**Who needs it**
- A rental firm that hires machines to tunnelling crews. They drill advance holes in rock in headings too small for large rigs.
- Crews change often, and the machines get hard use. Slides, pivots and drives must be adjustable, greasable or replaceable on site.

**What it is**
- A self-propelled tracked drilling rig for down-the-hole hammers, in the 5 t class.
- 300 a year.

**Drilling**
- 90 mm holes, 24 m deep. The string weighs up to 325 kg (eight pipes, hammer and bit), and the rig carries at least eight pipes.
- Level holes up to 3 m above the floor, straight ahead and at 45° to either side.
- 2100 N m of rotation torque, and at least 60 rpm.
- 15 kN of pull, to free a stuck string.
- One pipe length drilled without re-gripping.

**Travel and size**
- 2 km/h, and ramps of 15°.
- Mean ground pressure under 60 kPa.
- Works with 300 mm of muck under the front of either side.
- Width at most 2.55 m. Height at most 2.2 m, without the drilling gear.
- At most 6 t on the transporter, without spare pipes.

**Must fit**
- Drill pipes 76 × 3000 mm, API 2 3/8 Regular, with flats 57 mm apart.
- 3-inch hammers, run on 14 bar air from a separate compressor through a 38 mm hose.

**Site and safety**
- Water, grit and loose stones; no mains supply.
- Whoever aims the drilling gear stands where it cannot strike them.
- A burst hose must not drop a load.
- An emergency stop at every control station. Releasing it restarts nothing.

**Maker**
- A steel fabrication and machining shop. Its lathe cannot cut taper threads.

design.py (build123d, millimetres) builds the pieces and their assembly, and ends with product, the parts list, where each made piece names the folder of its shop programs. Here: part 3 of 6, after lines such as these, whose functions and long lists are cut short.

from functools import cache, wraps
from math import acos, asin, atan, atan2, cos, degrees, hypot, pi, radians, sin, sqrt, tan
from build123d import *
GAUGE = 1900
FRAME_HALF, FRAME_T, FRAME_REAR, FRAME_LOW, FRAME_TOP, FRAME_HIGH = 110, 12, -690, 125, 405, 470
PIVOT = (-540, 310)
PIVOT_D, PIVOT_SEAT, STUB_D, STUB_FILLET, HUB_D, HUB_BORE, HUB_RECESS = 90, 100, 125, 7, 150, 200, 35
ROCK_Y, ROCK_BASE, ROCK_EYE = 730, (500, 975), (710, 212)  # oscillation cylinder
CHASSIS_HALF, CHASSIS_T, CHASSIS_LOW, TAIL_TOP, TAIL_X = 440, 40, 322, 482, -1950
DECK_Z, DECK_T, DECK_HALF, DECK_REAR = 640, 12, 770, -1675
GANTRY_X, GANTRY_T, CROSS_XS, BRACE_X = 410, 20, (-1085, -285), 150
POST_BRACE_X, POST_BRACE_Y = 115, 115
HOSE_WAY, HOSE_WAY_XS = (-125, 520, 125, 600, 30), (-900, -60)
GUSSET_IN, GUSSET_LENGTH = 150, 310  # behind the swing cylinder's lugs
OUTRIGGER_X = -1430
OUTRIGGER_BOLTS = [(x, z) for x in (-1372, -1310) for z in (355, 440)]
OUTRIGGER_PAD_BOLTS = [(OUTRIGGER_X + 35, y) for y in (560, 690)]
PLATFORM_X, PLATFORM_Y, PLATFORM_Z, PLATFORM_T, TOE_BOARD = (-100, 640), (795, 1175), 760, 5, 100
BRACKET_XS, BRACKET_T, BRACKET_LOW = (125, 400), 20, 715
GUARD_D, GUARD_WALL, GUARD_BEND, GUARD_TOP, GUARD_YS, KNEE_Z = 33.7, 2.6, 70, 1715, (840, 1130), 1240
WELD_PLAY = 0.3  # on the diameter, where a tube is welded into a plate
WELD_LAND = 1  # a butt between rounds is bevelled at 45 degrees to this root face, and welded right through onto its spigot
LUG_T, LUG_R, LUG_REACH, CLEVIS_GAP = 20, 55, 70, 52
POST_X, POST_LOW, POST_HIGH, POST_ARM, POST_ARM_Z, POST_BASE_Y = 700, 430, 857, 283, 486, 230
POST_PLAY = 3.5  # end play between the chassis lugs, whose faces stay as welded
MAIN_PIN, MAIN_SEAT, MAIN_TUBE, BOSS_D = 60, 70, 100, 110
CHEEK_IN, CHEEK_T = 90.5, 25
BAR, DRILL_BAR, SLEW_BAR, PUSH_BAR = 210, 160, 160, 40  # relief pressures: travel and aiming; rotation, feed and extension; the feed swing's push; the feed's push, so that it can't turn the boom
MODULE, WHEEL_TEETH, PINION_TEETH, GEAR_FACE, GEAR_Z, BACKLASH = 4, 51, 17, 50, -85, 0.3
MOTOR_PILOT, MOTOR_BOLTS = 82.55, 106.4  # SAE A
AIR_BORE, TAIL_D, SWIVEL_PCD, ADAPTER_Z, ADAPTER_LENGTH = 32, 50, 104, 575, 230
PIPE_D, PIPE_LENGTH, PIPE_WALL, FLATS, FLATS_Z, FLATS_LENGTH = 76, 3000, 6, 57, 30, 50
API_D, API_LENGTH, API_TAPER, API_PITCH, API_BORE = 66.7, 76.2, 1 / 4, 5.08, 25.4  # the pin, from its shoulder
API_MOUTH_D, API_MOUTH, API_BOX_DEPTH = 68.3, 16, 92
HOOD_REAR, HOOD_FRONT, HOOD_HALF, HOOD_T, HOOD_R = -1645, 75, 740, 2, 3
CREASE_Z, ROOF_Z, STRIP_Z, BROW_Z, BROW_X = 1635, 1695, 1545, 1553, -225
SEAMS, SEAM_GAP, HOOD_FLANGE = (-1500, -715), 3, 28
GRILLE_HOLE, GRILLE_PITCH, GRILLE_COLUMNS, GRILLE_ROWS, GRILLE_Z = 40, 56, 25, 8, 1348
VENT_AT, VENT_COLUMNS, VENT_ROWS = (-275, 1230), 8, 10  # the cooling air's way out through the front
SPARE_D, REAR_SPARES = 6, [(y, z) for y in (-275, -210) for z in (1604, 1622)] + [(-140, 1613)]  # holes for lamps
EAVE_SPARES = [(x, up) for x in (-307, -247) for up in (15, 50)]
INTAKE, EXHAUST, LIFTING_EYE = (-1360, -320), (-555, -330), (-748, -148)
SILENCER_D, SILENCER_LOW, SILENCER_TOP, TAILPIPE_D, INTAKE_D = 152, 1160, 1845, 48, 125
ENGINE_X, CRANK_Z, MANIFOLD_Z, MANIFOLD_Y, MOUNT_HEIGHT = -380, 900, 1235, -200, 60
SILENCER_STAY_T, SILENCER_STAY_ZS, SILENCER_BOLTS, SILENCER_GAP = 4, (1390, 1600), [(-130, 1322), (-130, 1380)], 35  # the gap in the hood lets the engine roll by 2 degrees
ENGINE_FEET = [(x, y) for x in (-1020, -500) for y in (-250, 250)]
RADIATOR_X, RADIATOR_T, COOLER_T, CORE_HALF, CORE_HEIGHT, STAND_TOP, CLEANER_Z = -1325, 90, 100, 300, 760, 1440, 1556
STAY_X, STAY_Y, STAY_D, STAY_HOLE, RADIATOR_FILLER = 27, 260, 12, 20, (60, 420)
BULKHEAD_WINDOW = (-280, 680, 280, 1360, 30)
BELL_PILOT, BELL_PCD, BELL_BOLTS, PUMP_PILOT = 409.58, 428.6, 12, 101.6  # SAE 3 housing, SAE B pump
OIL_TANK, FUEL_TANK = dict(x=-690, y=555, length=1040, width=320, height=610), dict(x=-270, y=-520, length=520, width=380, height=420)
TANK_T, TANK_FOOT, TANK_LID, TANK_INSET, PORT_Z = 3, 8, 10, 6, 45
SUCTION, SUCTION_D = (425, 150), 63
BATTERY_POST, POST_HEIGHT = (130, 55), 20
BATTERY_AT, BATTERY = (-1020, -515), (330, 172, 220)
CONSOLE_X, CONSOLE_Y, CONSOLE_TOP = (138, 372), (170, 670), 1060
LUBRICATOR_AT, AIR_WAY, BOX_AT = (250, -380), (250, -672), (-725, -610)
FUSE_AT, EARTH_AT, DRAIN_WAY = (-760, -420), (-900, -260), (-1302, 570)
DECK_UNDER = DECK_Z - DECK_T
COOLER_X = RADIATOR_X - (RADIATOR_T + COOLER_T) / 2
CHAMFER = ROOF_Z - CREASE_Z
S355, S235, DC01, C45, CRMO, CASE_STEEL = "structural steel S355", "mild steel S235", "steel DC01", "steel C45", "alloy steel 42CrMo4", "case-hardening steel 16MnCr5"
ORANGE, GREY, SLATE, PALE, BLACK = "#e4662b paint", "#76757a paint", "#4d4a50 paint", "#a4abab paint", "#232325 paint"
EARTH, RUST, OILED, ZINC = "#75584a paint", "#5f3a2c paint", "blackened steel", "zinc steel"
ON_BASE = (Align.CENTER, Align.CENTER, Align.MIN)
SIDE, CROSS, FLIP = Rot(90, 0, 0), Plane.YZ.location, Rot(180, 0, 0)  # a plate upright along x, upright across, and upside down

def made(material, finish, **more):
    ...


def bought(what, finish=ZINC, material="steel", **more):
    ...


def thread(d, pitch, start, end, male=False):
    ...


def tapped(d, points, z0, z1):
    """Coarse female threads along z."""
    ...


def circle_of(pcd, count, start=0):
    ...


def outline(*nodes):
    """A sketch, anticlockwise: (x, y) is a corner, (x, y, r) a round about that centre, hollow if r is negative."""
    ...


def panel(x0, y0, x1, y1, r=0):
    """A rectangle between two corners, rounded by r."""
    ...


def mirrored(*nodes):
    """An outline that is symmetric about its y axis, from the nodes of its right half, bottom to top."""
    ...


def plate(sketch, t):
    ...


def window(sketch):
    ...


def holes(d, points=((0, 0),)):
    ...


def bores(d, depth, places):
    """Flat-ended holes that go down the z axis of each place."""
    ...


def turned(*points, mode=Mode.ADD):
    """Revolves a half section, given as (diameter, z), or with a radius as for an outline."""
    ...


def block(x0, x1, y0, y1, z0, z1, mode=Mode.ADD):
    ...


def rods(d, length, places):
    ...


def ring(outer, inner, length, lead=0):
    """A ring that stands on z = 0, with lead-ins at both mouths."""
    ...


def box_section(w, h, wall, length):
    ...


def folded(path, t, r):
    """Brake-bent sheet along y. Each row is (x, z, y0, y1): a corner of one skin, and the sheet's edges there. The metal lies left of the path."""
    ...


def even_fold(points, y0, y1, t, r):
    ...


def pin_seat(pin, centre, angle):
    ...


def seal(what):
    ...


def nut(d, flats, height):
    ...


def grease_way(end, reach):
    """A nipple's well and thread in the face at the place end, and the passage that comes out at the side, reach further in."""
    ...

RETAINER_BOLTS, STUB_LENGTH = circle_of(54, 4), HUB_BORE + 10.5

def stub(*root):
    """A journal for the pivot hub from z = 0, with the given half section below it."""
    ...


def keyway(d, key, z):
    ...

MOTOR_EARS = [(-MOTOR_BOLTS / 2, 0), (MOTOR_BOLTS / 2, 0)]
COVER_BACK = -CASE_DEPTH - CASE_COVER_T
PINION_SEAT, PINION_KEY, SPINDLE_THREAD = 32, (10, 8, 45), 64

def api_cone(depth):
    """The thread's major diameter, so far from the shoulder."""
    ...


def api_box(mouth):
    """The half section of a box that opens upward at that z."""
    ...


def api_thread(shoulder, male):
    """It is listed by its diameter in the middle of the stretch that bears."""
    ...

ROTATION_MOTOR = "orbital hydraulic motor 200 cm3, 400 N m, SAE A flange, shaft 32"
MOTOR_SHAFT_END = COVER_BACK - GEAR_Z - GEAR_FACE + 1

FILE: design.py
@bought(ROTATION_MOTOR, "#3a2420 paint", grams=9000)
def make_rotation_motor():
    """The flange lies on z = 0, and the shaft points to -z; the ports look along y."""
    with BuildPart() as p:
        extrude(outline((*MOTOR_EARS[0], 15), (0, 0, 47), (*MOTOR_EARS[1], 15), (0, 0, 47)), amount=16, dir=(0, 0, 1))
        turned((0, -6), (MOTOR_PILOT, -6), (MOTOR_PILOT, 16), (76, 20), (76, 70), (0, 70))
        extrude(Pos(0, 0, 70) * panel(-52, -52, 52, 52, 18), amount=195)
        block(-40, 40, 45, 72, 185, 260)
        rods(20, 8, [Pos(x, y, 265) for x in (-34, 34) for y in (-34, 34)])
        holes(13.5, MOTOR_EARS)
        bores(22, 250, [Pos(*h, 266) for h in MOTOR_EARS])
        turned((0, -6), (40.1, -6), (40.1, 90), (76, 90), (76, 140), (0, 140), mode=Mode.SUBTRACT)
    return p.part


@bought(ROTATION_MOTOR, "steel", grams=2500, threads=tapped(10, [(0, 0)], MOTOR_SHAFT_END, MOTOR_SHAFT_END + 22))
def make_rotation_shaft():
    shoulder = COVER_BACK - GEAR_Z
    with BuildPart() as p:
        turned((0, MOTOR_SHAFT_END), (PINION_SEAT, MOTOR_SHAFT_END), (PINION_SEAT, shoulder), (40, shoulder), (40, 90.1), (72, 90.1), (72, 139.9), (0, 139.9))
        keyway(PINION_SEAT, PINION_KEY, shoulder - GEAR_FACE / 2)
        bores(10, 24, [Pos(0, 0, MOTOR_SHAFT_END) * FLIP])
    return p.part


DRILL_PIPE, HAMMER_LENGTH = "drill pipe 76 x 3000, API 2 3/8 REG", 980
API_PIN = [(API_BORE, -API_LENGTH), (api_cone(API_LENGTH), -API_LENGTH), (API_D, 0)]


def fork_flats(z=FLATS_Z):
    with Locations(*[(side * (FLATS / 2 + 10), 0, z) for side in (-1, 1)]):
        Box(20, 80, FLATS_LENGTH, align=ON_BASE, mode=Mode.SUBTRACT)


def drill_pipe():
    bore, box = PIPE_D - 2 * PIPE_WALL, PIPE_LENGTH - API_BOX_DEPTH
    with BuildPart() as p:
        turned(*API_PIN, (PIPE_D - 3, 0), (PIPE_D, 2), (PIPE_D, PIPE_LENGTH), *api_box(PIPE_LENGTH), (AIR_BORE, box), (AIR_BORE, box - 60), (bore, box - 90), (bore, 150), (API_BORE, 120))
        fork_flats()
        fork_flats(box - 5 - FLATS_LENGTH)
    return p.part


@bought(DRILL_PIPE, "#c9c170 paint", grams=35000, threads=[api_thread(0, True), api_thread(PIPE_LENGTH, False)])
def make_working_pipe():
    return drill_pipe()


@bought(DRILL_PIPE, "#80492a paint", grams=35000, prop=True)
def make_spare_pipe():
    return drill_pipe()


@bought("down-the-hole hammer 3 inch with 90 mm button bit, API 2 3/8 REG pin, 14 bar", "steel", grams=35000, threads=[api_thread(0, True)])
def make_hammer():
    with BuildPart() as p:
        turned(*API_PIN, (PIPE_D, 0), (82, 20), (82, 880), (70, 885), (70, 895), (84, 900), (90, 965), (76, HAMMER_LENGTH - 6), (16, HAMMER_LENGTH - 6), (16, 100), (API_BORE, 100))
        fork_flats()
        rods(12, 6, [Pos(*h, HAMMER_LENGTH - 6) for h in circle_of(56, 6)])
    return p.part


# ---------------------------------------------------------------- housing: pieces that run along the machine have x across it and y along it

ALONG = Rot(0, 0, -90)
FLANGE_TOP, FLANGE_EDGE, ROOF_HALF = DECK_Z + HOOD_T, HOOD_HALF + HOOD_FLANGE, HOOD_HALF - CHAMFER
HOOD_BOLT_Y = HOOD_HALF + 17
MIDDLE = (SEAMS[0] + SEAM_GAP / 2, SEAMS[1] - SEAM_GAP / 2)
CREASE_END = BROW_X + (HOOD_FRONT - BROW_X) * CHAMFER / (ROOF_Z - BROW_Z)
HOOP_W, HOOP_T, HOOP_XS = 80, 4, (SEAMS[0] + 20, SEAMS[1] - 20)
HOOP_UNDER = ROOF_Z - HOOD_T - HOOP_T
DOOR_BOLT_XS, SIDE_BOLT_XS = [sum(SEAMS) / 2 + x for x in (-300, 0, 300)], (-620, -320, -20)
REAR_BOLTS = [(HOOD_REAR - 17, y) for y in (-600, -200, 200, 600)]
FRONT_BOLTS = [(HOOD_FRONT + 17, y) for y in (-690, -250)]
ROOF_BOLTS = [(x, y) for x in (SEAMS[0] + 35, SEAMS[1] - 35) for y in (-560, 0, 560)]
GAUGES = [(y, z) for y in (380, 470, 560) for z in (1380, 1470)]
STOP_BUTTONS, KEY_SWITCH, ISOLATOR, LAMP = [(660, 1470), (-520, 1200)], (660, 1380), (290, 1380), (0, 1450)
AIR_LEVER, THROTTLE, FUEL_NECK, NECK_D, NECK_REACH, NECK_BOLTS = (660, 1290), (660, 1160), (-610, 1330), 50, 70, [(-42, 0), (42, 0)]
BULKHEAD_X = COOLER_X - COOLER_T / 2 - 3.5  # its trim is squeezed against the cooler
HOSE_WINDOW, DECK_WINDOW, GROMMET_HOLE = (-90, 700, 620, 900, 30), (175, 220, 340, 385, 30), 64
DECK_WINDOW_PLACES = [(0, 0), (-280, 260)]  # down from the console, and up from the aiming console's lane
PANEL_CONTROLS = [*STOP_BUTTONS, KEY_SWITCH, ISOLATOR, AIR_LEVER, THROTTLE]


def on_front(points):
    return [Pos(HOOD_FRONT, y, z) * CROSS for y, z in points]


@made(DC01, ORANGE)
def make_grille_panel():
    top, side = ROOF_HALF - 2, HOOD_HALF - HOOD_T
    with BuildPart() as p:
        rows = [(SEAMS[0] - SEAM_GAP / 2, ROOF_Z, top), (HOOD_REAR + CHAMFER, ROOF_Z, top), (HOOD_REAR, CREASE_Z, side - 2), (HOOD_REAR, CREASE_Z - 20, side), (HOOD_REAR, FLANGE_TOP, side), (HOOD_REAR - HOOD_FLANGE, FLANGE_TOP, side)]
        folded([(x, z, -half, half) for x, z, half in rows], HOOD_T, HOOD_R)
        with BuildSketch(Plane.YZ.offset(HOOD_REAR - 1)):
            with Locations((0, GRILLE_Z)), GridLocations(GRILLE_PITCH, GRILLE_PITCH, GRILLE_COLUMNS, GRILLE_ROWS):
                Rectangle(GRILLE_HOLE, GRILLE_HOLE)
        extrude(amount=2 * HOOD_T, mode=Mode.SUBTRACT)
        holes(9, REAR_BOLTS)
        bores(SPARE_D, 2 * HOOD_T, [Pos(HOOD_REAR + HOOD_T + 1, y, z) * CROSS for y, z in REAR_SPARES])
    return p.part


@made(DC01, ORANGE)
def make_right_corner_post():
    seam = SEAMS[0] - SEAM_GAP / 2
    with BuildPart() as p:
        folded([(HOOD_HALF, DECK_Z, HOOD_REAR, seam), (HOOD_HALF, CREASE_Z, HOOD_REAR + 1, seam), (ROOF_HALF, ROOF_Z, HOOD_REAR + CHAMFER + 1, seam)], HOOD_T, HOOD_R)
    return p.part


@made(DC01, ORANGE)
def make_left_corner_post():
    with BuildPart() as p:
        mirror(make_right_corner_post(), Plane.YZ)
    return p.part


@made(DC01, SLATE)
def make_roof():
    half = [(HOOD_HALF, STRIP_Z), (HOOD_HALF, CREASE_Z), (ROOF_HALF, ROOF_Z)]
    with BuildPart() as p:
        even_fold(half + [(-x, z) for x, z in reversed(half)], *MIDDLE, HOOD_T, HOOD_R)
        holes(9, [(-y, x) for x, y in ROOF_BOLTS])
        holes(21, [(-LIFTING_EYE[1], LIFTING_EYE[0])])
        holes(INTAKE_D + 10, [(-INTAKE[1], INTAKE[0])])
    return p.part


@made(S235, ORANGE)
def make_hoop():
    """Backs a seam from inside; the roof is bolted to it."""
    wall, top, ease = HOOD_HALF - HOOD_T, ROOF_Z - HOOD_T, HOOD_T * tan(radians(22.5))
    half = [(wall, DECK_Z + 10), (wall, CREASE_Z - ease), (ROOF_HALF - ease, top)]
    with BuildPart() as p:
        even_fold(half + [(-x, z) for x, z in reversed(half)], -HOOP_W / 2, HOOP_W / 2, HOOP_T, 5)
        holes(9, [(-y, SEAMS[0] + 35 - HOOP_XS[0]) for _, y in ROOF_BOLTS[:3]])
        holes(21, [(LIFTING_EYE[1], HOOP_XS[1] - LIFTING_EYE[0])])
    return p.part


@made(S235, ORANGE)
def make_hoop_rib():
    """Stiffens the hoop's span for the lifting eye and for falling stones."""
    with BuildPart() as p:
        plate(mirrored((ROOF_HALF - 12, HOOP_UNDER - 60), (ROOF_HALF - 12, HOOP_UNDER)), 8)
    return p.part


@made(DC01, ORANGE)
def make_bulkhead():
    """Shuts the rear hoop round the coolers, so that the fan draws only through the grille and both cores."""
    wall = HOOD_HALF - HOOD_T - HOOP_T
    with BuildPart() as p:
        plate(mirrored((wall, DECK_Z + 1), (wall, CREASE_Z - 7), (ROOF_HALF - 7, HOOP_UNDER)), HOOD_T)
        window(panel(*BULKHEAD_WINDOW))
    return p.part


@made(DC01, ORANGE)
def make_door():
    """Lifts off; y = 0 is its middle."""
    half = (MIDDLE[1] - MIDDLE[0]) / 2
    with BuildPart() as p:
        even_fold([(FLANGE_EDGE, FLANGE_TOP), (HOOD_HALF, FLANGE_TOP), (HOOD_HALF, STRIP_Z - SEAM_GAP)], -half, half, HOOD_T, HOOD_R)
        holes(9, [(HOOD_BOLT_Y, x - sum(SEAMS) / 2) for x in DOOR_BOLT_XS])
    return p.part


@made(DC01, ORANGE)
def make_door_lip():
    """Reaches up behind the roof's skirt."""
    with BuildPart() as p:
        plate(panel(-310, STRIP_Z - 45, 310, STRIP_Z + 20, 5), HOOD_T)
    return p.part


@made(DC01, ORANGE)
def make_right_front_side():
    seam = SEAMS[1] + SEAM_GAP / 2
    rows = [(FLANGE_EDGE, FLANGE_TOP, HOOD_FRONT), (HOOD_HALF, FLANGE_TOP, HOOD_FRONT), (HOOD_HALF, BROW_Z, HOOD_FRONT), (HOOD_HALF, CREASE_Z, CREASE_END), (ROOF_HALF, ROOF_Z, BROW_X)]
    with BuildPart() as p:
        folded([(x, z, seam, front) for x, z, front in rows], HOOD_T, HOOD_R)
        holes(9, [(HOOD_BOLT_Y, x) for x in SIDE_BOLT_XS])
        bores(SPARE_D, 2 * HOOD_T, [Pos(HOOD_HALF - up, x, CREASE_Z + up) * Rot(0, 45, 0) * Pos(0, 0, 1) for x, up in EAVE_SPARES])
    return p.part


@made(DC01, ORANGE)
def make_left_front_side():
    with BuildPart() as p:
        mirror(make_right_front_side(), Plane.YZ)
    return p.part


@made(DC01, ORANGE)
def make_front_panel():
    top, side = ROOF_HALF - 2, HOOD_HALF - HOOD_T
    rows = [(HOOD_FRONT + HOOD_FLANGE, FLANGE_TOP, side), (HOOD_FRONT, FLANGE_TOP, side), (HOOD_FRONT, BROW_Z, side), (CREASE_END, CREASE_Z, side - 1.5), (BROW_X, ROOF_Z, top - 1), (SEAMS[1] + SEAM_GAP / 2, ROOF_Z, top)]
    with BuildPart() as p:
        folded([(x, z, -half, half) for x, z, half in rows], HOOD_T, HOOD_R)
        holes(9, FRONT_BOLTS)
        holes(SILENCER_D + 2 * SILENCER_GAP, [EXHAUST])
        bores(52.5, 4, on_front(GAUGES))
        bores(22.5, 4, on_front(PANEL_CONTROLS))
        bores(NECK_D + 2, 4, on_front([FUEL_NECK]))
        bores(9, 4, on_front([(FUEL_NECK[0] + y, FUEL_NECK[1] + z) for y, z in NECK_BOLTS]))
        with BuildSketch(Plane.YZ.offset(HOOD_FRONT)):
            with Locations(VENT_AT), GridLocations(GRILLE_PITCH, GRILLE_PITCH, VENT_COLUMNS, VENT_ROWS):
                Rectangle(GRILLE_HOLE, GRILLE_HOLE)
        extrude(amount=-2 * HOOD_T, mode=Mode.SUBTRACT)
        bores(11, 4, on_front([LAMP]))
        extrude(Plane.YZ.offset(HOOD_FRONT) * panel(*HOSE_WINDOW), amount=-4, mode=Mode.SUBTRACT)
    return p.part


@bought("knurled thumb screw DIN 464 M8 x 12 with locking patch", threads=[thread(8, 1.25, (0, 0, 0), (0, 0, -12), True)])
def make_door_screw():
    with BuildPart() as p:
        turned((0, -12), (8, -12), (8, 0), (16, 0), (16, 12), (30, 12), (30, 18), (0, 18))
    return p.part

@bought("weld nut DIN 929 M8, unplated", "steel", threads=tapped(8, [(0, 0)], 0, 6.5))
def make_roof_nut():
    return nut(8, 14, 6.5)


@bought("weld nut M20, unplated", "steel", threads=tapped(20, [(0, 0)], 0, 16))
def make_eye_nut():
    return nut(20, 30, 16)


@bought("eye bolt DIN 580 M20", BLACK, threads=[thread(20, 2.5, (0, 0, 0), (0, 0, -30), True)])
def make_lifting_eye():
    with BuildPart() as p:
        turned((0, -30), (20, -30), (20, 0), (40, 0), (40, 10), (26, 24), (0, 24))
        with Locations(Pos(0, 0, 54) * SIDE):
            Torus(31, 9)
    return p.part


# ---------------------------------------------------------------- engine, tanks and controls

ADAPTER_BOLTS, PUMP_BOLTS = circle_of(BELL_PCD, BELL_BOLTS, 15), [(-73, 0), (73, 0)]
PLATE_D, PLATE_T, PLATE_SPIGOT, PLATE_PILOT, PUMP_SEAT = 456, 15, 5, BELL_PILOT - 0.08, PUMP_PILOT + 0.05
MANIFOLD_BOLTS = [(-42, 0), (42, 0)]
ENGINE_THREADS = [thread(10, 1.5, (ENGINE_X, y, CRANK_Z + z), (ENGINE_X - 20, y, CRANK_Z + z)) for y, z in ADAPTER_BOLTS]
ENGINE_THREADS += [thread(10, 1.5, (EXHAUST[0] + x, MANIFOLD_Y, MANIFOLD_Z), (EXHAUST[0] + x, MANIFOLD_Y + 18, MANIFOLD_Z)) for x, _ in MANIFOLD_BOLTS]
SILENCER_SEATS = [Pos(EXHAUST[0] + side * SILENCER_D / 2, y, z) * Rot(0, 90 * side, 0) for side in (-1, 1) for y, z in SILENCER_BOLTS]
ENGINE_THREADS += [thread(10, 1.5, seat.position, (seat * Pos(0, 0, -22)).position) for seat in SILENCER_SEATS]
SPEED_LEVER = (-960, 259, 1120)
FOOT_UNDER, FAN_Z = DECK_Z + MOUNT_HEIGHT, CRANK_Z + 170


def along_x(x, y, z):
    return Pos(x, y, z) * CROSS


@bought("diesel engine, 4 cylinders, 58 kW at 2200 rpm, SAE 3, with fan, 24 V starter, alternator, fuel solenoid, governor with speed lever, and silencer bracket", "#39424c paint", "cast iron", grams=360000, threads=ENGINE_THREADS)
def make_engine():
    face, z = ENGINE_X, CRANK_Z
    with BuildPart() as p:
        rods(452, 110, [along_x(face - 110, 0, z)])  # flywheel housing
        extrude(Plane.YZ.offset(face - 720) * mirrored((115, z - 225), (160, z - 90), (160, z + 60), (125, z + 130), (125, z + 400), (95, z + 400), (75, z + 445, 20)), amount=612)
        block(face - 765, face - 720, -140, 170, z - 110, z + 260)  # timing case
        rods(170, 45, [along_x(face - 810, 0, z - 20)])
        rods(110, 105, [along_x(face - 870, 0, FAN_Z)])  # water pump and fan hub
        with Locations(*[along_x(face - 850, 0, FAN_Z) * Rot(0, 0, 60 * k) * Pos(140, 0, 0) * Rot(25, 0, 0) for k in range(6)]):
            Box(190, 80, 4)
        block(face - 680, face - 115, MANIFOLD_Y + 8, -125, MANIFOLD_Z - 35, MANIFOLD_Z + 35)
        block(EXHAUST[0] - 58, EXHAUST[0] + 58, MANIFOLD_Y, -125, MANIFOLD_Z - 38, MANIFOLD_Z + 38)
        block(EXHAUST[0] - SILENCER_D / 2, EXHAUST[0] + SILENCER_D / 2, -152, -90, z + 400, z + 502)  # silencer bracket
        block(face - 680, face - 140, 125, 200, z + 310, z + 385)  # intake manifold
        block(face - 700, face - 420, 125, 255, z + 40, z + 220)  # injection pump
        extrude(Pos(SPEED_LEVER) * SIDE * outline((0, -80, 14), (0, 0, 8)), amount=4, both=True)
        rods(95, 150, [Pos(face - 330, 170, z + 110)])  # oil filter
        rods(115, 240, [along_x(face - 340, -205, z - 20)])  # starter
        rods(140, 160, [along_x(face - 790, -185, z + 150)])  # alternator
        for x, y in ENGINE_FEET:
            block(x - 45, x + 45, min(y * 0.45, y * 1.16), max(y * 0.45, y * 1.16), FOOT_UNDER, FOOT_UNDER + 16)
        bores(13.5, 16, [Pos(x, y, FOOT_UNDER + 16) for x, y in ENGINE_FEET])
        bores(BELL_PILOT, 40, [along_x(face, 0, z)])
        bores(22.3, 80, [along_x(face, 0, z)])  # the flywheel coupling's splined hub
        bores(10, 22, [along_x(face, y, z + up) for y, up in ADAPTER_BOLTS])
        bores(10, 20, [Pos(EXHAUST[0] + x, MANIFOLD_Y, MANIFOLD_Z) * SIDE for x, _ in MANIFOLD_BOLTS])
        bores(10, 24, SILENCER_SEATS)
        bores(42, 50, [Pos(EXHAUST[0], MANIFOLD_Y, MANIFOLD_Z) * SIDE])
    return p.part


@bought("rubber engine mount 100 x 60 with M12 studs", "black rubber", "rubber NR", grams=900, threads=[thread(12, 1.75, (0, 0, 0), (0, 0, -14), True), thread(12, 1.75, (0, 0, MOUNT_HEIGHT), (0, 0, MOUNT_HEIGHT + 32), True)])
def make_engine_mount():
    with BuildPart() as p:
        turned((0, -14), (12, -14), (12, 0), (100, 0), (100, 6), (84, MOUNT_HEIGHT - 6), (84, MOUNT_HEIGHT), (12, MOUNT_HEIGHT), (12, MOUNT_HEIGHT + 32), (0, MOUNT_HEIGHT + 32))
    return p.part


@made(S355, BLACK)
def make_pump_plate():
    """Its spigot centres the pump's seat in the SAE 3 housing."""
    with BuildPart() as p:
        turned((0, -PLATE_SPIGOT), (PLATE_PILOT, -PLATE_SPIGOT), (PLATE_PILOT, 0), (PLATE_D, 0), (PLATE_D, PLATE_T), (0, PLATE_T))
        holes(PUMP_SEAT)
        holes(11, ADAPTER_BOLTS)
        holes(12, PUMP_BOLTS)
    return p.part


@bought("triple gear pump 45 + 45 + 16 cm3, 210 bar, SAE B", BLACK, "cast iron", grams=32000)
def make_pump():
    with BuildPart() as p:
        extrude(outline((-73, 0, 16), (0, 0, 62), (73, 0, 16), (0, 0, 62)), amount=15, dir=(0, 0, 1))
        turned((0, -85), (22.2, -85), (22.2, -9), (PUMP_PILOT, -9), (PUMP_PILOT, 45), (0, 45))
        for start, length in ((45, 110), (160, 90), (255, 75)):
            extrude(Pos(0, 0, start) * panel(-62, -95, 62, 60, 30), amount=length)
        rods(100, 290, [Pos(0, -15, 45)])
        bores(13.5, 15, [Pos(*h, 15) for h in PUMP_BOLTS])
    return p.part


COOLER_FEET = [(0, side * (CORE_HALF + 22)) for side in (-1, 1)]
STAYS = [(x, y) for x in (-STAY_X, STAY_X) for y in (-STAY_Y, STAY_Y)]


def cooler(depth, stay):
    """A finned core between two tanks, on a foot at each side; two pins at x = stay hold its top."""
    with BuildPart() as p:
        block(-depth / 2, depth / 2, -CORE_HALF, CORE_HALF, 0, CORE_HEIGHT)
        for side in (-1, 1):
            with Locations((side * depth / 2, 0, CORE_HEIGHT / 2)), Locations(*[(0, y, 0) for y in range(30 - CORE_HALF, CORE_HALF - 20, 30)]):
                Box(16, 18, CORE_HEIGHT - 140, mode=Mode.SUBTRACT)
        block(-30, 30, -CORE_HALF - 42, CORE_HALF + 42, 0, 8)
        bores(11, 8, [Pos(*h, 8) for h in COOLER_FEET])
        rods(STAY_D, STAND_TOP + 8 - DECK_Z - CORE_HEIGHT, [Pos(stay, y, CORE_HEIGHT) for y in (-STAY_Y, STAY_Y)])
    return p.part


@bought("engine radiator 600 x 760 with fan shroud and side filler neck, 45 kW", BLACK, "aluminium", grams=26000)
def make_radiator():
    """Its cap stands clear of the air cleaner's stand, behind the left door."""
    with BuildPart() as p:
        add(cooler(RADIATOR_T, INTAKE[0] + STAY_X - RADIATOR_X))
        with Locations(along_x(RADIATOR_T / 2, 0, FAN_Z - DECK_Z)):
            add(ring(510, 500, 45))
        extrude(Pos(0, 0, CORE_HEIGHT - 55) * outline((15, CORE_HALF - 20, 22), (*RADIATOR_FILLER, 22)), amount=40, dir=(0, 0, 1))
        rods(55, 40, [Pos(*RADIATOR_FILLER, CORE_HEIGHT - 15)])
    return p.part


@bought("hydraulic oil cooler 600 x 760 with by-pass valve, 250 L/min, 16 bar", BLACK, "aluminium", grams=21000)
def make_oil_cooler():
    """Lies face to face with the radiator, in the one stream of air."""
    return cooler(COOLER_T, INTAKE[0] - STAY_X - COOLER_X)


@seal(f"grommet {STAY_D} for a hole of {STAY_HOLE} in 5 mm plate")
def make_stay_grommet():
    with BuildPart() as p:
        turned((STAY_D, -10), (STAY_HOLE - 2, -10), (STAY_HOLE + 2, -6), (STAY_HOLE + 2, -5), (STAY_HOLE, -5), (STAY_HOLE, 0), (STAY_HOLE + 6, 0), (STAY_HOLE + 6, 3), (STAY_D, 3))
    return p.part


STAND_HALF, CLEANER_D = 470, 200
STAND_BOLTS = [(side * (STAND_HALF + 28), 0) for side in (-1, 1)]
CLEANER_BOLTS = [(x, y) for x in (-30, 30) for y in (-200, 40)]


@made(S235, BLACK)
def make_cleaner_stand():
    half = [(STAND_HALF + 50, DECK_Z + 5), (STAND_HALF, DECK_Z + 5), (STAND_HALF, STAND_TOP)]
    with BuildPart() as p:
        even_fold(half + [(-x, z) for x, z in reversed(half)], -45, 45, 5, 6)
        holes(11, STAND_BOLTS)
        holes(9, [(-y, x) for x, y in CLEANER_BOLTS])
        holes(STAY_HOLE, [(-y, x) for x, y in STAYS])
    return p.part


@bought("dry air cleaner 200 mm, 6 m3/min, with feet and inlet stack", "black plastic", "PP", grams=5500, threads=tapped(8, CLEANER_BOLTS, STAND_TOP, STAND_TOP + 12))
def make_air_cleaner():
    with BuildPart() as p:
        rods(CLEANER_D, 520, [Pos(0, 120, CLEANER_Z) * SIDE])
        rods(80, 60, [Pos(0, 180, CLEANER_Z) * SIDE])
        for _, y in CLEANER_BOLTS[:2]:
            block(-45, 45, y - 15, y + 15, STAND_TOP, CLEANER_Z - 60)
        rods(INTAKE_D, 1800 - CLEANER_Z, [Pos(0, INTAKE[1], CLEANER_Z)])
        bores(INTAKE_D - 8, 130, [Pos(0, INTAKE[1], 1800)])
        bores(8, 14, [Pos(*h, STAND_TOP) * FLIP for h in CLEANER_BOLTS])
    return p.part


@bought("air precleaner 260 mm with band clamp", "#2b2928 plastic", "PP", grams=1800)
def make_precleaner():
    with BuildPart() as p:
        band = [(INTAKE_D + 10, 1712), (INTAKE_D + 10, 1714), (INTAKE_D + 14, 1714), (INTAKE_D + 14, 1728), (INTAKE_D + 10, 1728)]
        turned((INTAKE_D, 1712), *band, (INTAKE_D + 10, 1800), (250, 1800), (250, 1760), (268, 1760), (268, 1768), (258, 1770), (258, 1905), (264, 1907), (264, 1913), (20, 1917), (16, 1927), (0, 1927), (0, 1900), (INTAKE_D, 1900))
        rods(12, 36, [Pos(-18, -INTAKE_D / 2 - 10, 1721) * CROSS])  # the band's screw
        rods(10, 5, [Rot(0, 0, 233) * Pos(127, 0, 1793) * CROSS])  # rivet
    return p.part


SILENCER_WALL, SILENCER_END = 2, 3


@made(S235, RUST)
def make_silencer_shell():
    with BuildPart() as p:
        add(ring(SILENCER_D, SILENCER_D - 2 * SILENCER_WALL, SILENCER_TOP - SILENCER_LOW - 2 * SILENCER_END))
        bores(TAILPIPE_D + WELD_PLAY, 20, [Pos(0, SILENCER_D / 2, MANIFOLD_Z - SILENCER_LOW - SILENCER_END) * Rot(-90, 0, 0)])
    return p.part


def silencer_end(hole):
    with BuildPart() as p:
        Cylinder(SILENCER_D / 2 + 4, SILENCER_END, align=ON_BASE)
        holes(hole)
    return p.part


@made(S235, RUST)
def make_silencer_floor():
    return silencer_end(5)


@made(S235, RUST)
def make_silencer_lid():
    return silencer_end(TAILPIPE_D + WELD_PLAY)


TAILPIPE = dict(straight=320, angle=55, radius=96, end=20, wall=2, inside=300)


@made(S235, "#3a2a26 paint")
def make_tailpipe():
    """Starts deep in the silencer and bends toward x."""
    rise, r = TAILPIPE["straight"], TAILPIPE["radius"]
    with BuildPart() as p:
        add(ring(TAILPIPE_D, TAILPIPE_D - 2 * TAILPIPE["wall"], rise))
        revolve(p.faces().sort_by(Axis.Z)[-1], Axis((r, 0, rise), (0, 1, 0)), TAILPIPE["angle"])
        extrude(p.faces().filter_by(GeomType.PLANE).sort_by(Axis.Z)[-1], amount=TAILPIPE["end"])
    return p.part


@made(S235, RUST)
def make_silencer_stay():
    """Two of them flank the shell and carry it on the engine's bracket, so that the stub carries only the gas."""
    with BuildPart() as p:
        plate(outline((EXHAUST[1] - 5, SILENCER_STAY_ZS[0], 10), *[(*bolt, 20) for bolt in SILENCER_BOLTS], (EXHAUST[1] - 5, SILENCER_STAY_ZS[1], 10)), SILENCER_STAY_T)
        holes(11, SILENCER_BOLTS)
    return p.part


@made(S235, RUST)
def make_exhaust_stub():
    return ring(TAILPIPE_D, TAILPIPE_D - 6, 90)


@made(S235, RUST)
def make_exhaust_flange():
    with BuildPart() as p:
        extrude(outline((-42, 0, 16), (0, 0, 38), (42, 0, 16), (0, 0, 38)), amount=10, dir=(0, 0, 1))
        holes(TAILPIPE_D + WELD_PLAY)
        holes(11, MANIFOLD_BOLTS)
    return p.part


def tank_shell(t):
    """Floor and both ends, with the holes of the ports."""
    half, side = t["length"] / 2, t["width"] / 2
    with BuildPart() as p:
        even_fold([(-half, t["height"]), (-half, 0), (half, 0), (half, t["height"])], -side, side, TANK_T, 4)
        bores(20, t["length"], [along_x(half, 0, PORT_Z)])
    return p.part


def tank_side(t):
    half = t["length"] / 2 - TANK_T
    with BuildPart() as p:
        plate(mirrored((half - 4.2, TANK_T + 4.2, 4.2), (half, t["height"])), TANK_T)
    return p.part


def tank_lid(t, filler):
    with BuildPart() as p:
        plate(panel(-t["length"] / 2 - 5, -t["width"] / 2 - 5, t["length"] / 2 + 5, t["width"] / 2 + 5, 6), TANK_LID)
        holes(FILLER_THREAD, [filler])
    return p.part


TANKS = {1: OIL_TANK, -1: FUEL_TANK}
FILLERS = {1: (-100, 60), -1: (100, -80)}  # the oil's cap lies behind the left door; the fuel comes by a hose from the neck outside
FILLER_THREAD, FILTER_X, FILTER_BOLTS = 36, -330, [(0, -75), (0, 75)]


def tank_feet(t):
    return [(t["x"] + side * (t["length"] / 2 + 5), t["y"], side) for side in (-1, 1)]


TANK_BOLTS = [(x + side * 25, y + across) for t in (OIL_TANK, FUEL_TANK) for x, y, side in tank_feet(t) for across in (-110, 110)]


@made(S235, SLATE)
def make_oil_tank_shell():
    return tank_shell(OIL_TANK)


@made(S235, SLATE)
def make_oil_tank_side():
    return tank_side(OIL_TANK)


@made(S235, SLATE)
def make_oil_tank_suction_side():
    with BuildPart() as p:
        add(tank_side(OIL_TANK))
        holes(SUCTION_D, [SUCTION])
    return p.part


@made(S235, SLATE)
def make_suction_stub():
    return ring(SUCTION_D + 7, SUCTION_D, 60)


@made(S235, SLATE)
def make_oil_tank_baffle():
    """Stands between the return and the suction."""
    half = OIL_TANK["width"] / 2 - TANK_INSET - TANK_T / 2
    with BuildPart() as p:
        plate(mirrored((half - 40, TANK_T), (half, 45), (half, 420)), TANK_T)
    return p.part


@made(S235, SLATE)
def make_oil_tank_lid():
    with BuildPart() as p:
        add(tank_lid(OIL_TANK, FILLERS[1]))
        holes(112, [(FILTER_X, 0)])
        holes(10, [(FILTER_X + x, y) for x, y in FILTER_BOLTS])
    return p.part


@made(S235, SLATE)
def make_fuel_tank_shell():
    return tank_shell(FUEL_TANK)


@made(S235, SLATE)
def make_fuel_tank_side():
    return tank_side(FUEL_TANK)


@made(S235, SLATE)
def make_fuel_tank_lid():
    return tank_lid(FUEL_TANK, FILLERS[-1])


@made(DC01, SLATE)
def make_heat_shield():
    """Stands on the fuel tank's corner, under the silencer."""
    with BuildPart() as p:
        even_fold([(-90, 0), (-90, 45), (-200, 45)], -265, -125, HOOD_T, HOOD_R)
    return p.part


@made(S235, SLATE)
def make_tank_foot():
    with BuildPart() as p:
        plate(panel(-45, -135, 45, 135, 8), TANK_FOOT)
        holes(11, [(25, -110), (25, 110)])
    return p.part


@bought("weld-on tank port G1 with drain plug or hose tails", SLATE, grams=250)
def make_tank_port():
    with BuildPart() as p:
        turned((20, 0), (48, 0), (48, 20), (32, 20), (32, 30), (20, 30))
    return p.part


@bought("filler cap with breather, M36 x 2", "black plastic", "PA6", grams=150, threads=[thread(FILLER_THREAD, 2, (0, 0, 0), (0, 0, -14), True)])
def make_filler_cap():
    with BuildPart() as p:
        turned((0, -14), (FILLER_THREAD, -14), (FILLER_THREAD, 0), (50, 0), (50, 12), (76, 12), (76, 45), (66, 52), (0, 52))
    return p.part


@bought("hose tail 50 mm, M36 x 2, with sealing ring", grams=350, threads=[thread(FILLER_THREAD, 2, (0, 0, 0), (0, 0, -14), True)])
def make_hose_tail():
    with BuildPart() as p:
        turned((30, -14), (FILLER_THREAD, -14), (FILLER_THREAD, 0), (58, 0), (58, 12), (NECK_D, 12), (NECK_D, 55), (42, 55), (42, 12), (30, 6))
    return p.part


NECK_MOUTH = Pos(0, NECK_REACH, NECK_REACH) * Rot(-90, 0, 0)


@bought("fuel filler neck, 90 degrees, flanged, M36 x 2, for 50 mm hose", BLACK, grams=900, threads=[thread(FILLER_THREAD, 2, (0, NECK_REACH, NECK_REACH), (0, NECK_REACH - 18, NECK_REACH))])
def make_filler_neck():
    """The flange lies on z = 0, and the mouth looks along y."""
    with BuildPart() as p:
        extrude(outline((*NECK_BOLTS[0], 12), (0, 0, 34), (*NECK_BOLTS[1], 12), (0, 0, 34)), amount=6, dir=(0, 0, 1))
        rods(NECK_D, NECK_REACH + 45, [Pos(0, 0, -45)])
        rods(NECK_D + 6, NECK_REACH + 30, [NECK_MOUTH * FLIP])
        bores(FILLER_THREAD, NECK_REACH + 24, [NECK_MOUTH])
        bores(FILLER_THREAD - 2, NECK_REACH + 45, [Pos(0, 0, -45) * FLIP])
        holes(9, NECK_BOLTS)
    return p.part


@bought("tank-top return filter 250 L/min, 10 micron", "aluminium", "aluminium", grams=3200)
def make_return_filter():
    with BuildPart() as p:
        extrude(outline((0, -75, 14), (0, 0, 64), (0, 75, 14), (0, 0, 64)), amount=12, dir=(0, 0, 1))
        turned((0, -280), (110, -280), (110, 70), (90, 85), (0, 85))
        rods(44, 75, [along_x(0, 0, 45)])
        bores(11, 12, [Pos(*h, 12) for h in FILTER_BOLTS])
    return p.part


@bought("starter battery 12 V 100 Ah", "black plastic", "PP", grams=25000)
def make_battery():
    length, width, height = BATTERY
    with BuildPart() as p:
        block(-length / 2, length / 2, -width / 2, width / 2, 0, height)
        fillet(p.edges().group_by(Axis.Z)[-1], 5)
        rods(18, POST_HEIGHT, [Pos(side * BATTERY_POST[0], BATTERY_POST[1], height) for side in (-1, 1)])
    return p.part


STRAP_HALF, STRAP_GAP = BATTERY[1] + 0.5 + 3, 2  # its feet stand clear of the deck, so that the bolts pull it down on the batteries
STRAP_BOLTS = [(side * (STRAP_HALF + 19), y) for side in (-1, 1) for y in (-35, 35)]


@made(S235, BLACK)
def make_battery_strap():
    half = [(STRAP_HALF + 32, STRAP_GAP + 3), (STRAP_HALF, STRAP_GAP + 3), (STRAP_HALF, BATTERY[2] + 3)]
    with BuildPart() as p:
        even_fold(half + [(-x, z) for x, z in reversed(half)], -55, 55, 3, 3)
        holes(9, STRAP_BOLTS)
    return p.part


@made(S235, GREY)
def make_battery_stop():
    with BuildPart() as p:
        plate(panel(-150, 0, 150, 30), 6)
    return p.part


CONSOLE_BOLTS = [(x, y) for x in (CONSOLE_X[0] + 35, CONSOLE_X[1] - 35) for y in (CONSOLE_Y[0] - 21, CONSOLE_Y[1] + 21)]
CONSOLE_WINDOW = (CONSOLE_X[0] + 25, 860, CONSOLE_X[1] - 20, 1010, 25)
SECTION, TRAVEL_SECTIONS, DRILL_SECTIONS, AIMING_SECTIONS, LEVER, AIMING_LEVER = 42, 4, 2, 5, 350, 200
TRAVEL_BANK, DRILL_BANK = (300, 328), (300, 566)  # one row, so that each lever has its whole throw of 135 each way


def bank_bolts(sections):
    return [(x, side * (sections * SECTION / 2 + 41)) for x in (-28, 28) for side in (-1, 1)]


def bank_window(sections):
    half = sections * SECTION / 2 + 30
    return panel(-36, -half, 36, half, 10)


@made(S235, ORANGE)
def make_console():
    """Like the housing's pieces it has x across the machine; the hoses leave by its open sides and by the window in its right leg."""
    right, left = (-y for y in CONSOLE_Y)
    with BuildPart() as p:
        even_fold([(right + 34, DECK_Z + 4), (right, DECK_Z + 4), (right, CONSOLE_TOP), (left, CONSOLE_TOP), (left, DECK_Z + 4), (left - 34, DECK_Z + 4)], *CONSOLE_X, 4, 4)
        holes(9, [(-y, x) for x, y in CONSOLE_BOLTS])
        for (x, y), sections in ((TRAVEL_BANK, TRAVEL_SECTIONS), (DRILL_BANK, DRILL_SECTIONS)):
            holes(9, [(-y - across, x + along) for along, across in bank_bolts(sections)])
            window(Pos(-y, x) * Rot(0, 0, 90) * bank_window(sections))
        extrude(Plane.YZ.offset(right) * panel(*CONSOLE_WINDOW), amount=-4, mode=Mode.SUBTRACT)
    return p.part


def valve_bank(sections, lever=LEVER):
    """Spring-centred spools with their levers up and their ports down."""
    half, middles = sections * SECTION / 2, [(k - (sections - 1) / 2) * SECTION for k in range(sections)]
    with BuildPart() as p:
        block(-44, 44, -half - 30, half + 30, 0, 90)
        block(-44, 44, -half - 50, half + 50, 0, 12)
        for y in middles:
            block(-50, 50, y - 19, y + 19, 12, 125)
        rods(12, lever, [Pos(0, y, 125) for y in middles])
        rods(28, 45, [Pos(0, y, 125 + lever) for y in middles])
        rods(22, 22, [Pos(x, y, -22) for x in (-18, 18) for y in (*middles, -half - 15, half + 15)])
        bores(9, 12, [Pos(*h, 12) for h in bank_bolts(sections)])
    return p.part


@bought(f"manual valve bank, {TRAVEL_SECTIONS} sections, 100 L/min, relief {BAR} bar", BLACK, "cast iron", grams=18000)
def make_travel_valve_bank():
    """Oscillation and travel of each track."""
    return valve_bank(TRAVEL_SECTIONS)


@bought(f"manual valve bank, {DRILL_SECTIONS} sections, each with its own inlet, 120 L/min, relief {DRILL_BAR} bar, with feed regulator and port relief of {PUSH_BAR} bar for the feed's push", BLACK, "cast iron", grams=13000)
def make_drill_valve_bank():
    """Feed and rotation."""
    return valve_bank(DRILL_SECTIONS)


@bought(f"manual valve bank, {AIMING_SECTIONS} sections, 45 L/min, relief {BAR} bar, with carry-over, port reliefs of {SLEW_BAR} bar for extension and feed swing", BLACK, "cast iron", grams=15000)
def make_aiming_valve_bank():
    """Boom swing, boom lift, tilt, feed swing and extension."""
    return valve_bank(AIMING_SECTIONS, AIMING_LEVER)


LUBRICATOR_BOLTS = circle_of(250, 4, 45)


@bought("in-line hammer lubricator 7.5 L, 25 bar, with pilot-worked throttle and dump valve, and a 24 V 8 W solenoid that shuts and dumps when dead", SLATE, grams=18000)
def make_lubricator():
    with BuildPart() as p:
        extrude(panel(-105, -105, 105, 105, 12), amount=8)
        turned((0, 8), (190, 8), (190, 290), (150, 320), (50, 330), (50, 360), (0, 360))
        rods(54, 300, [Pos(0, 150, 250) * SIDE])
        block(-30, 30, -140, -100, 265, 335)  # the valve's head, on the inlet
        rods(32, 45, [Pos(0, -120, 335)])
        bores(11, 8, [Pos(*h, 8) for h in LUBRICATOR_BOLTS])
    return p.part


def panel_part(d, face, proud, depth):
    """Goes through the panel at z = 0 and is drawn up by a nut behind."""
    with BuildPart() as p:
        turned((0, -depth), (d, -depth), (d, 0), (face, 0), (face, proud - 2), (face - 4, proud), (0, proud))
    return p.part


def panel_thread(d, male=True):
    return [thread(d, 1.5, (0, 0, 0), (0, 0, -20 if male else 8), male)]


@bought("panel gauge 52 mm, 24 V or hydraulic", "white plastic", "ABS", grams=150, threads=panel_thread(52))
def make_gauge():
    return panel_part(52, 62, 8, 50)


@bought("gauge ring nut M52 x 1.5", "black plastic", "PA6", grams=10, threads=panel_thread(52, False))
def make_gauge_nut():
    return ring(64, 52, 8)


@bought("emergency stop button 22 mm, latching, normally closed, 24 V 6 A, with sealed contact block", "red plastic", "PA6", grams=70, threads=panel_thread(22))
def make_stop_button():
    return panel_part(22, 40, 30, 45)


@bought("key switch 22 mm, off-run-start, 24 V 10 A", "chrome", "zinc", grams=90, threads=panel_thread(22))
def make_key_switch():
    return panel_part(22, 30, 14, 45)


@bought("battery isolator 22 mm, 24 V 250 A", "red plastic", "PA6", grams=200, threads=panel_thread(22))
def make_isolator():
    return panel_part(22, 50, 34, 45)


@bought("air pilot valve 22 mm with lever and detents: off, collaring, full; with a contact, 24 V 2 A, that is closed only at off", BLACK, "aluminium", grams=180, threads=panel_thread(22))
def make_air_lever():
    with BuildPart() as p:
        add(panel_part(22, 36, 36, 45))
        rods(12, 70, [Pos(0, 0, 27) * SIDE])
    return p.part


@bought("vernier hand throttle 22 mm with friction lock, travel 75, and push-pull cable", BLACK, grams=350, threads=panel_thread(22))
def make_hand_throttle():
    """Sets the engine's governor, from idle to 2200 rpm."""
    with BuildPart() as p:
        turned((0, -45), (22, -45), (22, 0), (32, 0), (32, 12), (14, 12), (14, 36), (45, 40), (45, 56), (38, 60), (0, 60))
    return p.part


@bought("panel nut M22 x 1.5", ZINC, grams=12, threads=panel_thread(22, False))
def make_panel_nut():
    return ring(32, 22, 8)


@bought("LED work lamp 24 V 27 W with M10 stud", BLACK, "aluminium", grams=600, threads=[thread(10, 1.5, (0, 0, 0), (0, 0, -16), True)])
def make_work_lamp():
    with BuildPart() as p:
        turned((0, -16), (10, -16), (10, 0), (40, 0), (40, 15), (110, 45), (110, 70), (0, 74))
    return p.part


BOARD, BOARD_T, BOARD_HOLES, STANDOFF = (120, 90), 1.6, [(x, y) for x in (-54, 54) for y in (-39, 39)], 12
PLUGS = {"supply": (-32, 34), "key": (0, 34), "stop": (32, 34), "fuel": (-32, -34), "starter": (0, -34), "lamp": (32, -34)}
BOX_X, BOX_Y, BOX_HEIGHT, BOX_WALL, BOX_BOLTS = 90, 85, 84, 4, [(-103, 0), (103, 0)]
LID_SCREWS = [(x * (BOX_X - 8), y * (BOX_Y - 8)) for x in (-1, 1) for y in (-1, 1)]
GLANDS = [(x, z) for z in (40, 66) for x in (-54, -18, 18, 54)]
BOARD_BOX = "junction box 180 x 170 x 88, IP66, with feet, sealed clear lid and eight cable glands M16"


@made("FR4", "green")
def make_relay_board():
    """Fuses, the self-holding run relay that the stop buttons drop, and the start relay."""
    with BuildPart() as p:
        extrude(panel(-BOARD[0] / 2, -BOARD[1] / 2, BOARD[0] / 2, BOARD[1] / 2), amount=BOARD_T)
        holes(4.3, BOARD_HOLES)
    return p.part


@bought(BOARD_BOX, "grey plastic", "PC", grams=600, threads=tapped(4, BOARD_HOLES, STANDOFF, BOX_WALL) + tapped(4, LID_SCREWS, BOX_HEIGHT, BOX_HEIGHT - 12))
def make_board_box():
    with BuildPart() as p:
        extrude(panel(-BOX_X, -BOX_Y, BOX_X, BOX_Y, 8), amount=BOX_HEIGHT)
        extrude(panel(-BOX_X - 25, -20, BOX_X + 25, 20, 6), amount=BOX_WALL)
        extrude(Pos(0, 0, BOX_WALL) * panel(BOX_WALL - BOX_X, BOX_WALL - BOX_Y, BOX_X - BOX_WALL, BOX_Y - BOX_WALL, 4), amount=BOX_HEIGHT, mode=Mode.SUBTRACT)
        rods(9, STANDOFF, [Pos(*h) for h in BOARD_HOLES])
        rods(12, BOX_HEIGHT, [Pos(*h) for h in LID_SCREWS])
        rods(20, 20, [Pos(x, BOX_Y + 20, z) * SIDE for x, z in GLANDS])
        bores(8, 20 + BOX_WALL, [Pos(x, BOX_Y - BOX_WALL, z) * SIDE for x, z in GLANDS])
        bores(4, STANDOFF - BOX_WALL, [Pos(*h, STANDOFF) for h in BOARD_HOLES])
        bores(4, 12, [Pos(*h, BOX_HEIGHT) for h in LID_SCREWS])
        holes(9, BOX_BOLTS)
    return p.part


@bought(BOARD_BOX, "clear", "PC", grams=150)
def make_board_cover():
    with BuildPart() as p:
        extrude(panel(-BOX_X, -BOX_Y, BOX_X, BOX_Y, 8), amount=BOX_WALL)
        holes(4.5, LID_SCREWS)
    return p.part


FUSE_BOLTS = [(-62, 0), (62, 0)]


@bought("twin fuse holder with cover, 32 V: MEGA 250 A and MIDI 15 A", "black plastic", "PA6", grams=220)
def make_fuse_holder():
    with BuildPart() as p:
        extrude(panel(-74, -30, 74, 30, 8), amount=4)
        extrude(panel(-50, -30, 50, 30, 5), amount=40)
        holes(9, FUSE_BOLTS)
    return p.part


def edge_trim(opening, t):
    """A rubber channel that sits on the edge of an opening (x0, y0, x1, y1, r) in a wall from z = -t to 0."""
    x0, y0, x1, y1, r = opening
    grown = lambda by, z: Pos(0, 0, z) * panel(x0 - by, y0 - by, x1 + by, y1 + by, r + by)
    with BuildPart() as p:
        extrude(grown(0, -t), amount=t)
        for z in (-t - 4, 0):
            extrude(grown(4, z), amount=4)
        window(grown(-4, 0))
    return p.part


@seal(f"grommet for a hole of {GROMMET_HOLE} in {DECK_T} mm plate")
def make_grommet():
    hole = GROMMET_HOLE
    with BuildPart() as p:
        turned((hole - 10, -DECK_T - 4), (hole + 6, -DECK_T - 4), (hole + 6, -DECK_T), (hole, -DECK_T), (hole, 0), (hole + 14, 0), (hole + 14, 4), (hole - 10, 4))
    return p.part


@seal("edge trim for 2 mm sheet, cut to length")
def make_hood_trim():
    return edge_trim(HOSE_WINDOW, HOOD_T)


@seal("edge trim for 2 mm sheet, cut to length")
def make_bulkhead_trim():
    return edge_trim(BULKHEAD_WINDOW, HOOD_T)


@seal("edge trim for 4 mm sheet, cut to length")
def make_console_trim():
    return edge_trim(CONSOLE_WINDOW, 4)


@seal("edge trim for 12 mm plate, cut to length")
def make_deck_trim():
    return edge_trim(DECK_WINDOW, DECK_T)


@seal("edge trim for 40 mm plate, cut to length")
def make_chassis_trim():
    return edge_trim(HOSE_WAY, CHASSIS_T)


# ---------------------------------------------------------------- chassis and rack

AXLE_TUBE, AXLE_BORE, STUB_COLLAR, STUB_SPIGOT = 120, 96, 40, 120
GANTRY_FACE, AXLE_HALF = GANTRY_X + GANTRY_T, GAUGE / 2 + FRAME_HALF - HUB_BORE - HUB_RECESS - 5 - STUB_COLLAR
POST_BASE_X = CROSS_XS[1] + 7.5 + LUG_REACH
CHASSIS_IN = CHASSIS_HALF - CHASSIS_T


def shifted(points, at):
    return [(at[0] + x, at[1] + y) for x, y in points]


def turned_along(points, at):
    return [(at[0] + y, at[1] - x) for x, y in points]


DOOR_SCREWS = [(x, side * HOOD_BOLT_Y) for x in DOOR_BOLT_XS for side in (-1, 1)]
HOOD_BOLTS = [(x, side * HOOD_BOLT_Y) for x in SIDE_BOLT_XS for side in (-1, 1)] + REAR_BOLTS + FRONT_BOLTS
STRAP_DECK, STAND_DECK = turned_along(STRAP_BOLTS, BATTERY_AT), turned_along(STAND_BOLTS, (INTAKE[0], 0))
COOLER_DECK = shifted(COOLER_FEET, (RADIATOR_X, 0)) + shifted(COOLER_FEET, (COOLER_X, 0))
LUBRICATOR_DECK, BOX_DECK, BOARD_DECK = shifted(LUBRICATOR_BOLTS, LUBRICATOR_AT), shifted(BOX_BOLTS, BOX_AT), shifted(BOARD_HOLES, BOX_AT)
FUSE_DECK = shifted(FUSE_BOLTS, FUSE_AT)
BANK_BOLTS = shifted(bank_bolts(TRAVEL_SECTIONS), TRAVEL_BANK) + shifted(bank_bolts(DRILL_SECTIONS), DRILL_BANK)
OUTRIGGER_DECK = [(x, side * y) for x, y in OUTRIGGER_PAD_BOLTS for side in (-1, 1)]


@made(S355, GREY)
def make_chassis_side():
    with BuildPart() as p:
        plate(outline((TAIL_X, CHASSIS_LOW), (GANTRY_X, CHASSIS_LOW), (GANTRY_X, DECK_UNDER), (-1180, DECK_UNDER), (-1250, TAIL_TOP + 60), (-1250, TAIL_TOP), (TAIL_X, TAIL_TOP)), CHASSIS_T)
        holes(AXLE_TUBE + WELD_PLAY, [PIVOT])
        for x in HOSE_WAY_XS:
            window(Pos(x, 0) * panel(*HOSE_WAY))
        holes(16, OUTRIGGER_BOLTS)
    return p.part


@made(S355, GREY)
def make_cross_plate():
    with BuildPart() as p:
        plate(panel(-CHASSIS_IN, CHASSIS_LOW + 15, CHASSIS_IN, DECK_UNDER), 15)
        window(panel(-330, 430, 100, 570, 50))
    return p.part


@made(S355, GREY)
def make_swing_gusset():
    """Lies behind a lug of the swing cylinder, and leads its force into the chassis side; x = 0 is the cross plate's back."""
    with BuildPart() as p:
        plate(outline((0, GUSSET_IN), (0, CHASSIS_IN), (-GUSSET_LENGTH, CHASSIS_IN), (-GUSSET_LENGTH, CHASSIS_IN - 30), (-30, GUSSET_IN)), 15)
    return p.part


@made(S355, GREY)
def make_cross_bar():
    """Lies under the deck where the post's braces end."""
    with BuildPart() as p:
        plate(panel(-CHASSIS_IN, DECK_UNDER - 85, CHASSIS_IN, DECK_UNDER), CHASSIS_T)
    return p.part


@made(S355, GREY)
def make_tail_tie():
    return box_section(100, 100, 6, 2 * CHASSIS_IN)


@made(S355, GREY)
def make_rear_step():
    with BuildPart() as p:
        plate(panel(TAIL_X - 95, CHASSIS_LOW + 5, TAIL_X + 70, TAIL_TOP - 5, 6), 20)
        window(panel(TAIL_X - 62, CHASSIS_LOW + 30, TAIL_X - 5, TAIL_TOP - 30, 6))
    return p.part


@made(S355, GREY)
def make_axle_tube():
    return ring(AXLE_TUBE, AXLE_BORE, 2 * AXLE_HALF)


@made(S355, GREY)
def make_stub_axle():
    """Its collar is bevelled for a weld through the tube's whole wall."""
    end, spigot, root = -STUB_COLLAR - STUB_SPIGOT, AXLE_BORE - 0.4, AXLE_BORE + 2 * WELD_LAND
    with BuildPart() as p:
        add(stub((0, end), (spigot - 4, end), (spigot, end + 3), (spigot, -STUB_COLLAR), (root, -STUB_COLLAR), (STUB_D, (STUB_D - root) / 2 - STUB_COLLAR), (STUB_D, 0)))
        grease_way(Pos(0, 0, STUB_LENGTH), 80)
    return p.part


@made(S355, GREY)
def make_deck():
    with BuildPart() as p:
        plate(panel(DECK_REAR, -DECK_HALF, GANTRY_X, DECK_HALF), DECK_T)
        window(panel(-950, -170, -570, 170, 40))  # under the sump
        for at in DECK_WINDOW_PLACES:
            window(Pos(*at) * panel(*DECK_WINDOW))
        window(panel(-230, -260, -60, 120, 30))
        holes(GROMMET_HOLE, [AIR_WAY, DRAIN_WAY])
        holes(8, HOOD_BOLTS + DOOR_SCREWS + STRAP_DECK + CONSOLE_BOLTS + BOX_DECK + FUSE_DECK + [EARTH_AT])
        holes(10, STAND_DECK + COOLER_DECK + TANK_BOLTS + LUBRICATOR_DECK)
        holes(12, ENGINE_FEET + OUTRIGGER_DECK)
    return p.part


@made(S235, ORANGE)
def make_valance():
    with BuildPart() as p:
        plate(outline((SEAMS[1], 555), (330, 555), (GANTRY_X - 15, 600), (GANTRY_X - 15, DECK_UNDER), (SEAMS[1], DECK_UNDER)), 6)
    return p.part


LUG_TOP = POST_HIGH + 5 + POST_PLAY + CHEEK_T


@made(S355, GREY)
def make_gantry():
    wing = ROCK_BASE[1] + LUG_R + 10
    with BuildPart() as p:
        plate(mirrored((CHASSIS_HALF + 10, CHASSIS_LOW - 10), (790, 600), (790, wing), (665, wing), (560, LUG_TOP + 10)), GANTRY_T)
        window(panel(130, POST_ARM_Z - 58, 370, POST_ARM_Z + 90, 30))
        for side in (-1, 1):
            window(panel(side * 410 - 190, 690, side * 410 + 190, 820, 40))
    return p.part


def brace(toe, height, t):
    with BuildPart() as p:
        plate(outline((toe, DECK_Z), (GANTRY_X, DECK_Z), (GANTRY_X, height), (GANTRY_X - 30, height), (toe, DECK_Z + 30)), t)
    return p.part


@made(S355, GREY)
def make_wing_brace():
    return brace(BRACE_X, ROCK_BASE[1] + LUG_R, 15)


@made(S355, GREY)
def make_post_brace():
    """Backs the upper lug; its toe runs over the whole cross bar."""
    return brace(POST_BRACE_X, LUG_TOP, CHEEK_T)


def post_lug(half):
    with BuildPart() as p:
        plate(outline((GANTRY_FACE - POST_X, -half), (0, 0, 75), (GANTRY_FACE - POST_X, half)), CHEEK_T)
    return p.part


@made(S355, GREY)
def make_lower_post_lug():
    """Spans the chassis, so that both its ends are backed by the sides."""
    with BuildPart() as p:
        add(post_lug(CHASSIS_HALF))
        holes(MAIN_PIN)
    return p.part


@made(S355, GREY)
def make_upper_post_lug():
    with BuildPart() as p:
        add(post_lug(190))
        pin_seat(MAIN_PIN, (0, 0), 180)
    return p.part

@made(S355, ORANGE)
def make_outrigger_foot():
    with BuildPart() as p:
        plate(panel(OUTRIGGER_X - 28, CHASSIS_LOW, -1280, TAIL_TOP, 6), 12)
        holes(17.5, OUTRIGGER_BOLTS)
    return p.part


@made(S355, ORANGE)
def make_outrigger_web():
    root, top = CHASSIS_HALF + 12, DECK_UNDER - 12
    with BuildPart() as p:
        plate(outline((root, CHASSIS_LOW + 8), (510, CHASSIS_LOW + 8), (690, 470, -110), (720, 590), (720, top), (root, top)), 15)
    return p.part


@made(S355, ORANGE)
def make_outrigger_pad():
    """x = 0 is the web; y runs outward."""
    with BuildPart() as p:
        plate(panel(-20, CHASSIS_HALF + 5, 60, 730, 6), 12)
        holes(13.5, [(x - OUTRIGGER_X, y) for x, y in OUTRIGGER_PAD_BOLTS])
    return p.part


PLATFORM_UNDER, TOE_X, PLATFORM_R = PLATFORM_Z - PLATFORM_T, PLATFORM_X[1] - 20, 6
GUARD_XS = (BRACKET_XS[0] + (BRACKET_T + GUARD_D) / 2, TOE_X - GUARD_D / 2)
GUARD_POSTS = [(GUARD_XS[0], GUARD_YS[1]), (GUARD_XS[1], GUARD_YS[0])]


@made(S355, GREY)
def make_platform_bracket():
    """Stands on the deck's edge and reaches out over the track, clear of it at full oscillation."""
    root, tip = ROCK_Y + 1, PLATFORM_Y[1] - 15
    with BuildPart() as p:
        plate(outline((root, DECK_Z), (DECK_HALF, DECK_Z), (PLATFORM_Y[0] - 10, BRACKET_LOW), (tip, BRACKET_LOW), (tip, PLATFORM_UNDER), (root + 30, PLATFORM_UNDER), (root, BRACKET_LOW)), BRACKET_T)
    return p.part


@made(S235, GREY)
def make_platform():
    """The driver stands here to travel and to drill; no lever here swings the boom or the beam. It covers the track. Like the housing's pieces it has x across the machine; the holes drain it and give grip."""
    (rear, front), (inner, outer), top = PLATFORM_X, PLATFORM_Y, PLATFORM_Z + TOE_BOARD
    with BuildPart() as p:
        even_fold([(-outer, top), (-outer, PLATFORM_UNDER), (-inner, PLATFORM_UNDER), (-inner, top)], rear, front, PLATFORM_T, PLATFORM_R)
        holes(GUARD_D + WELD_PLAY, [(-y, x) for x, y in GUARD_POSTS])
        holes(25, [(-(inner + outer) / 2 + y, x) for x in range(rear + 50, front - 50, 100) for y in (-90, 0, 90)])
    return p.part
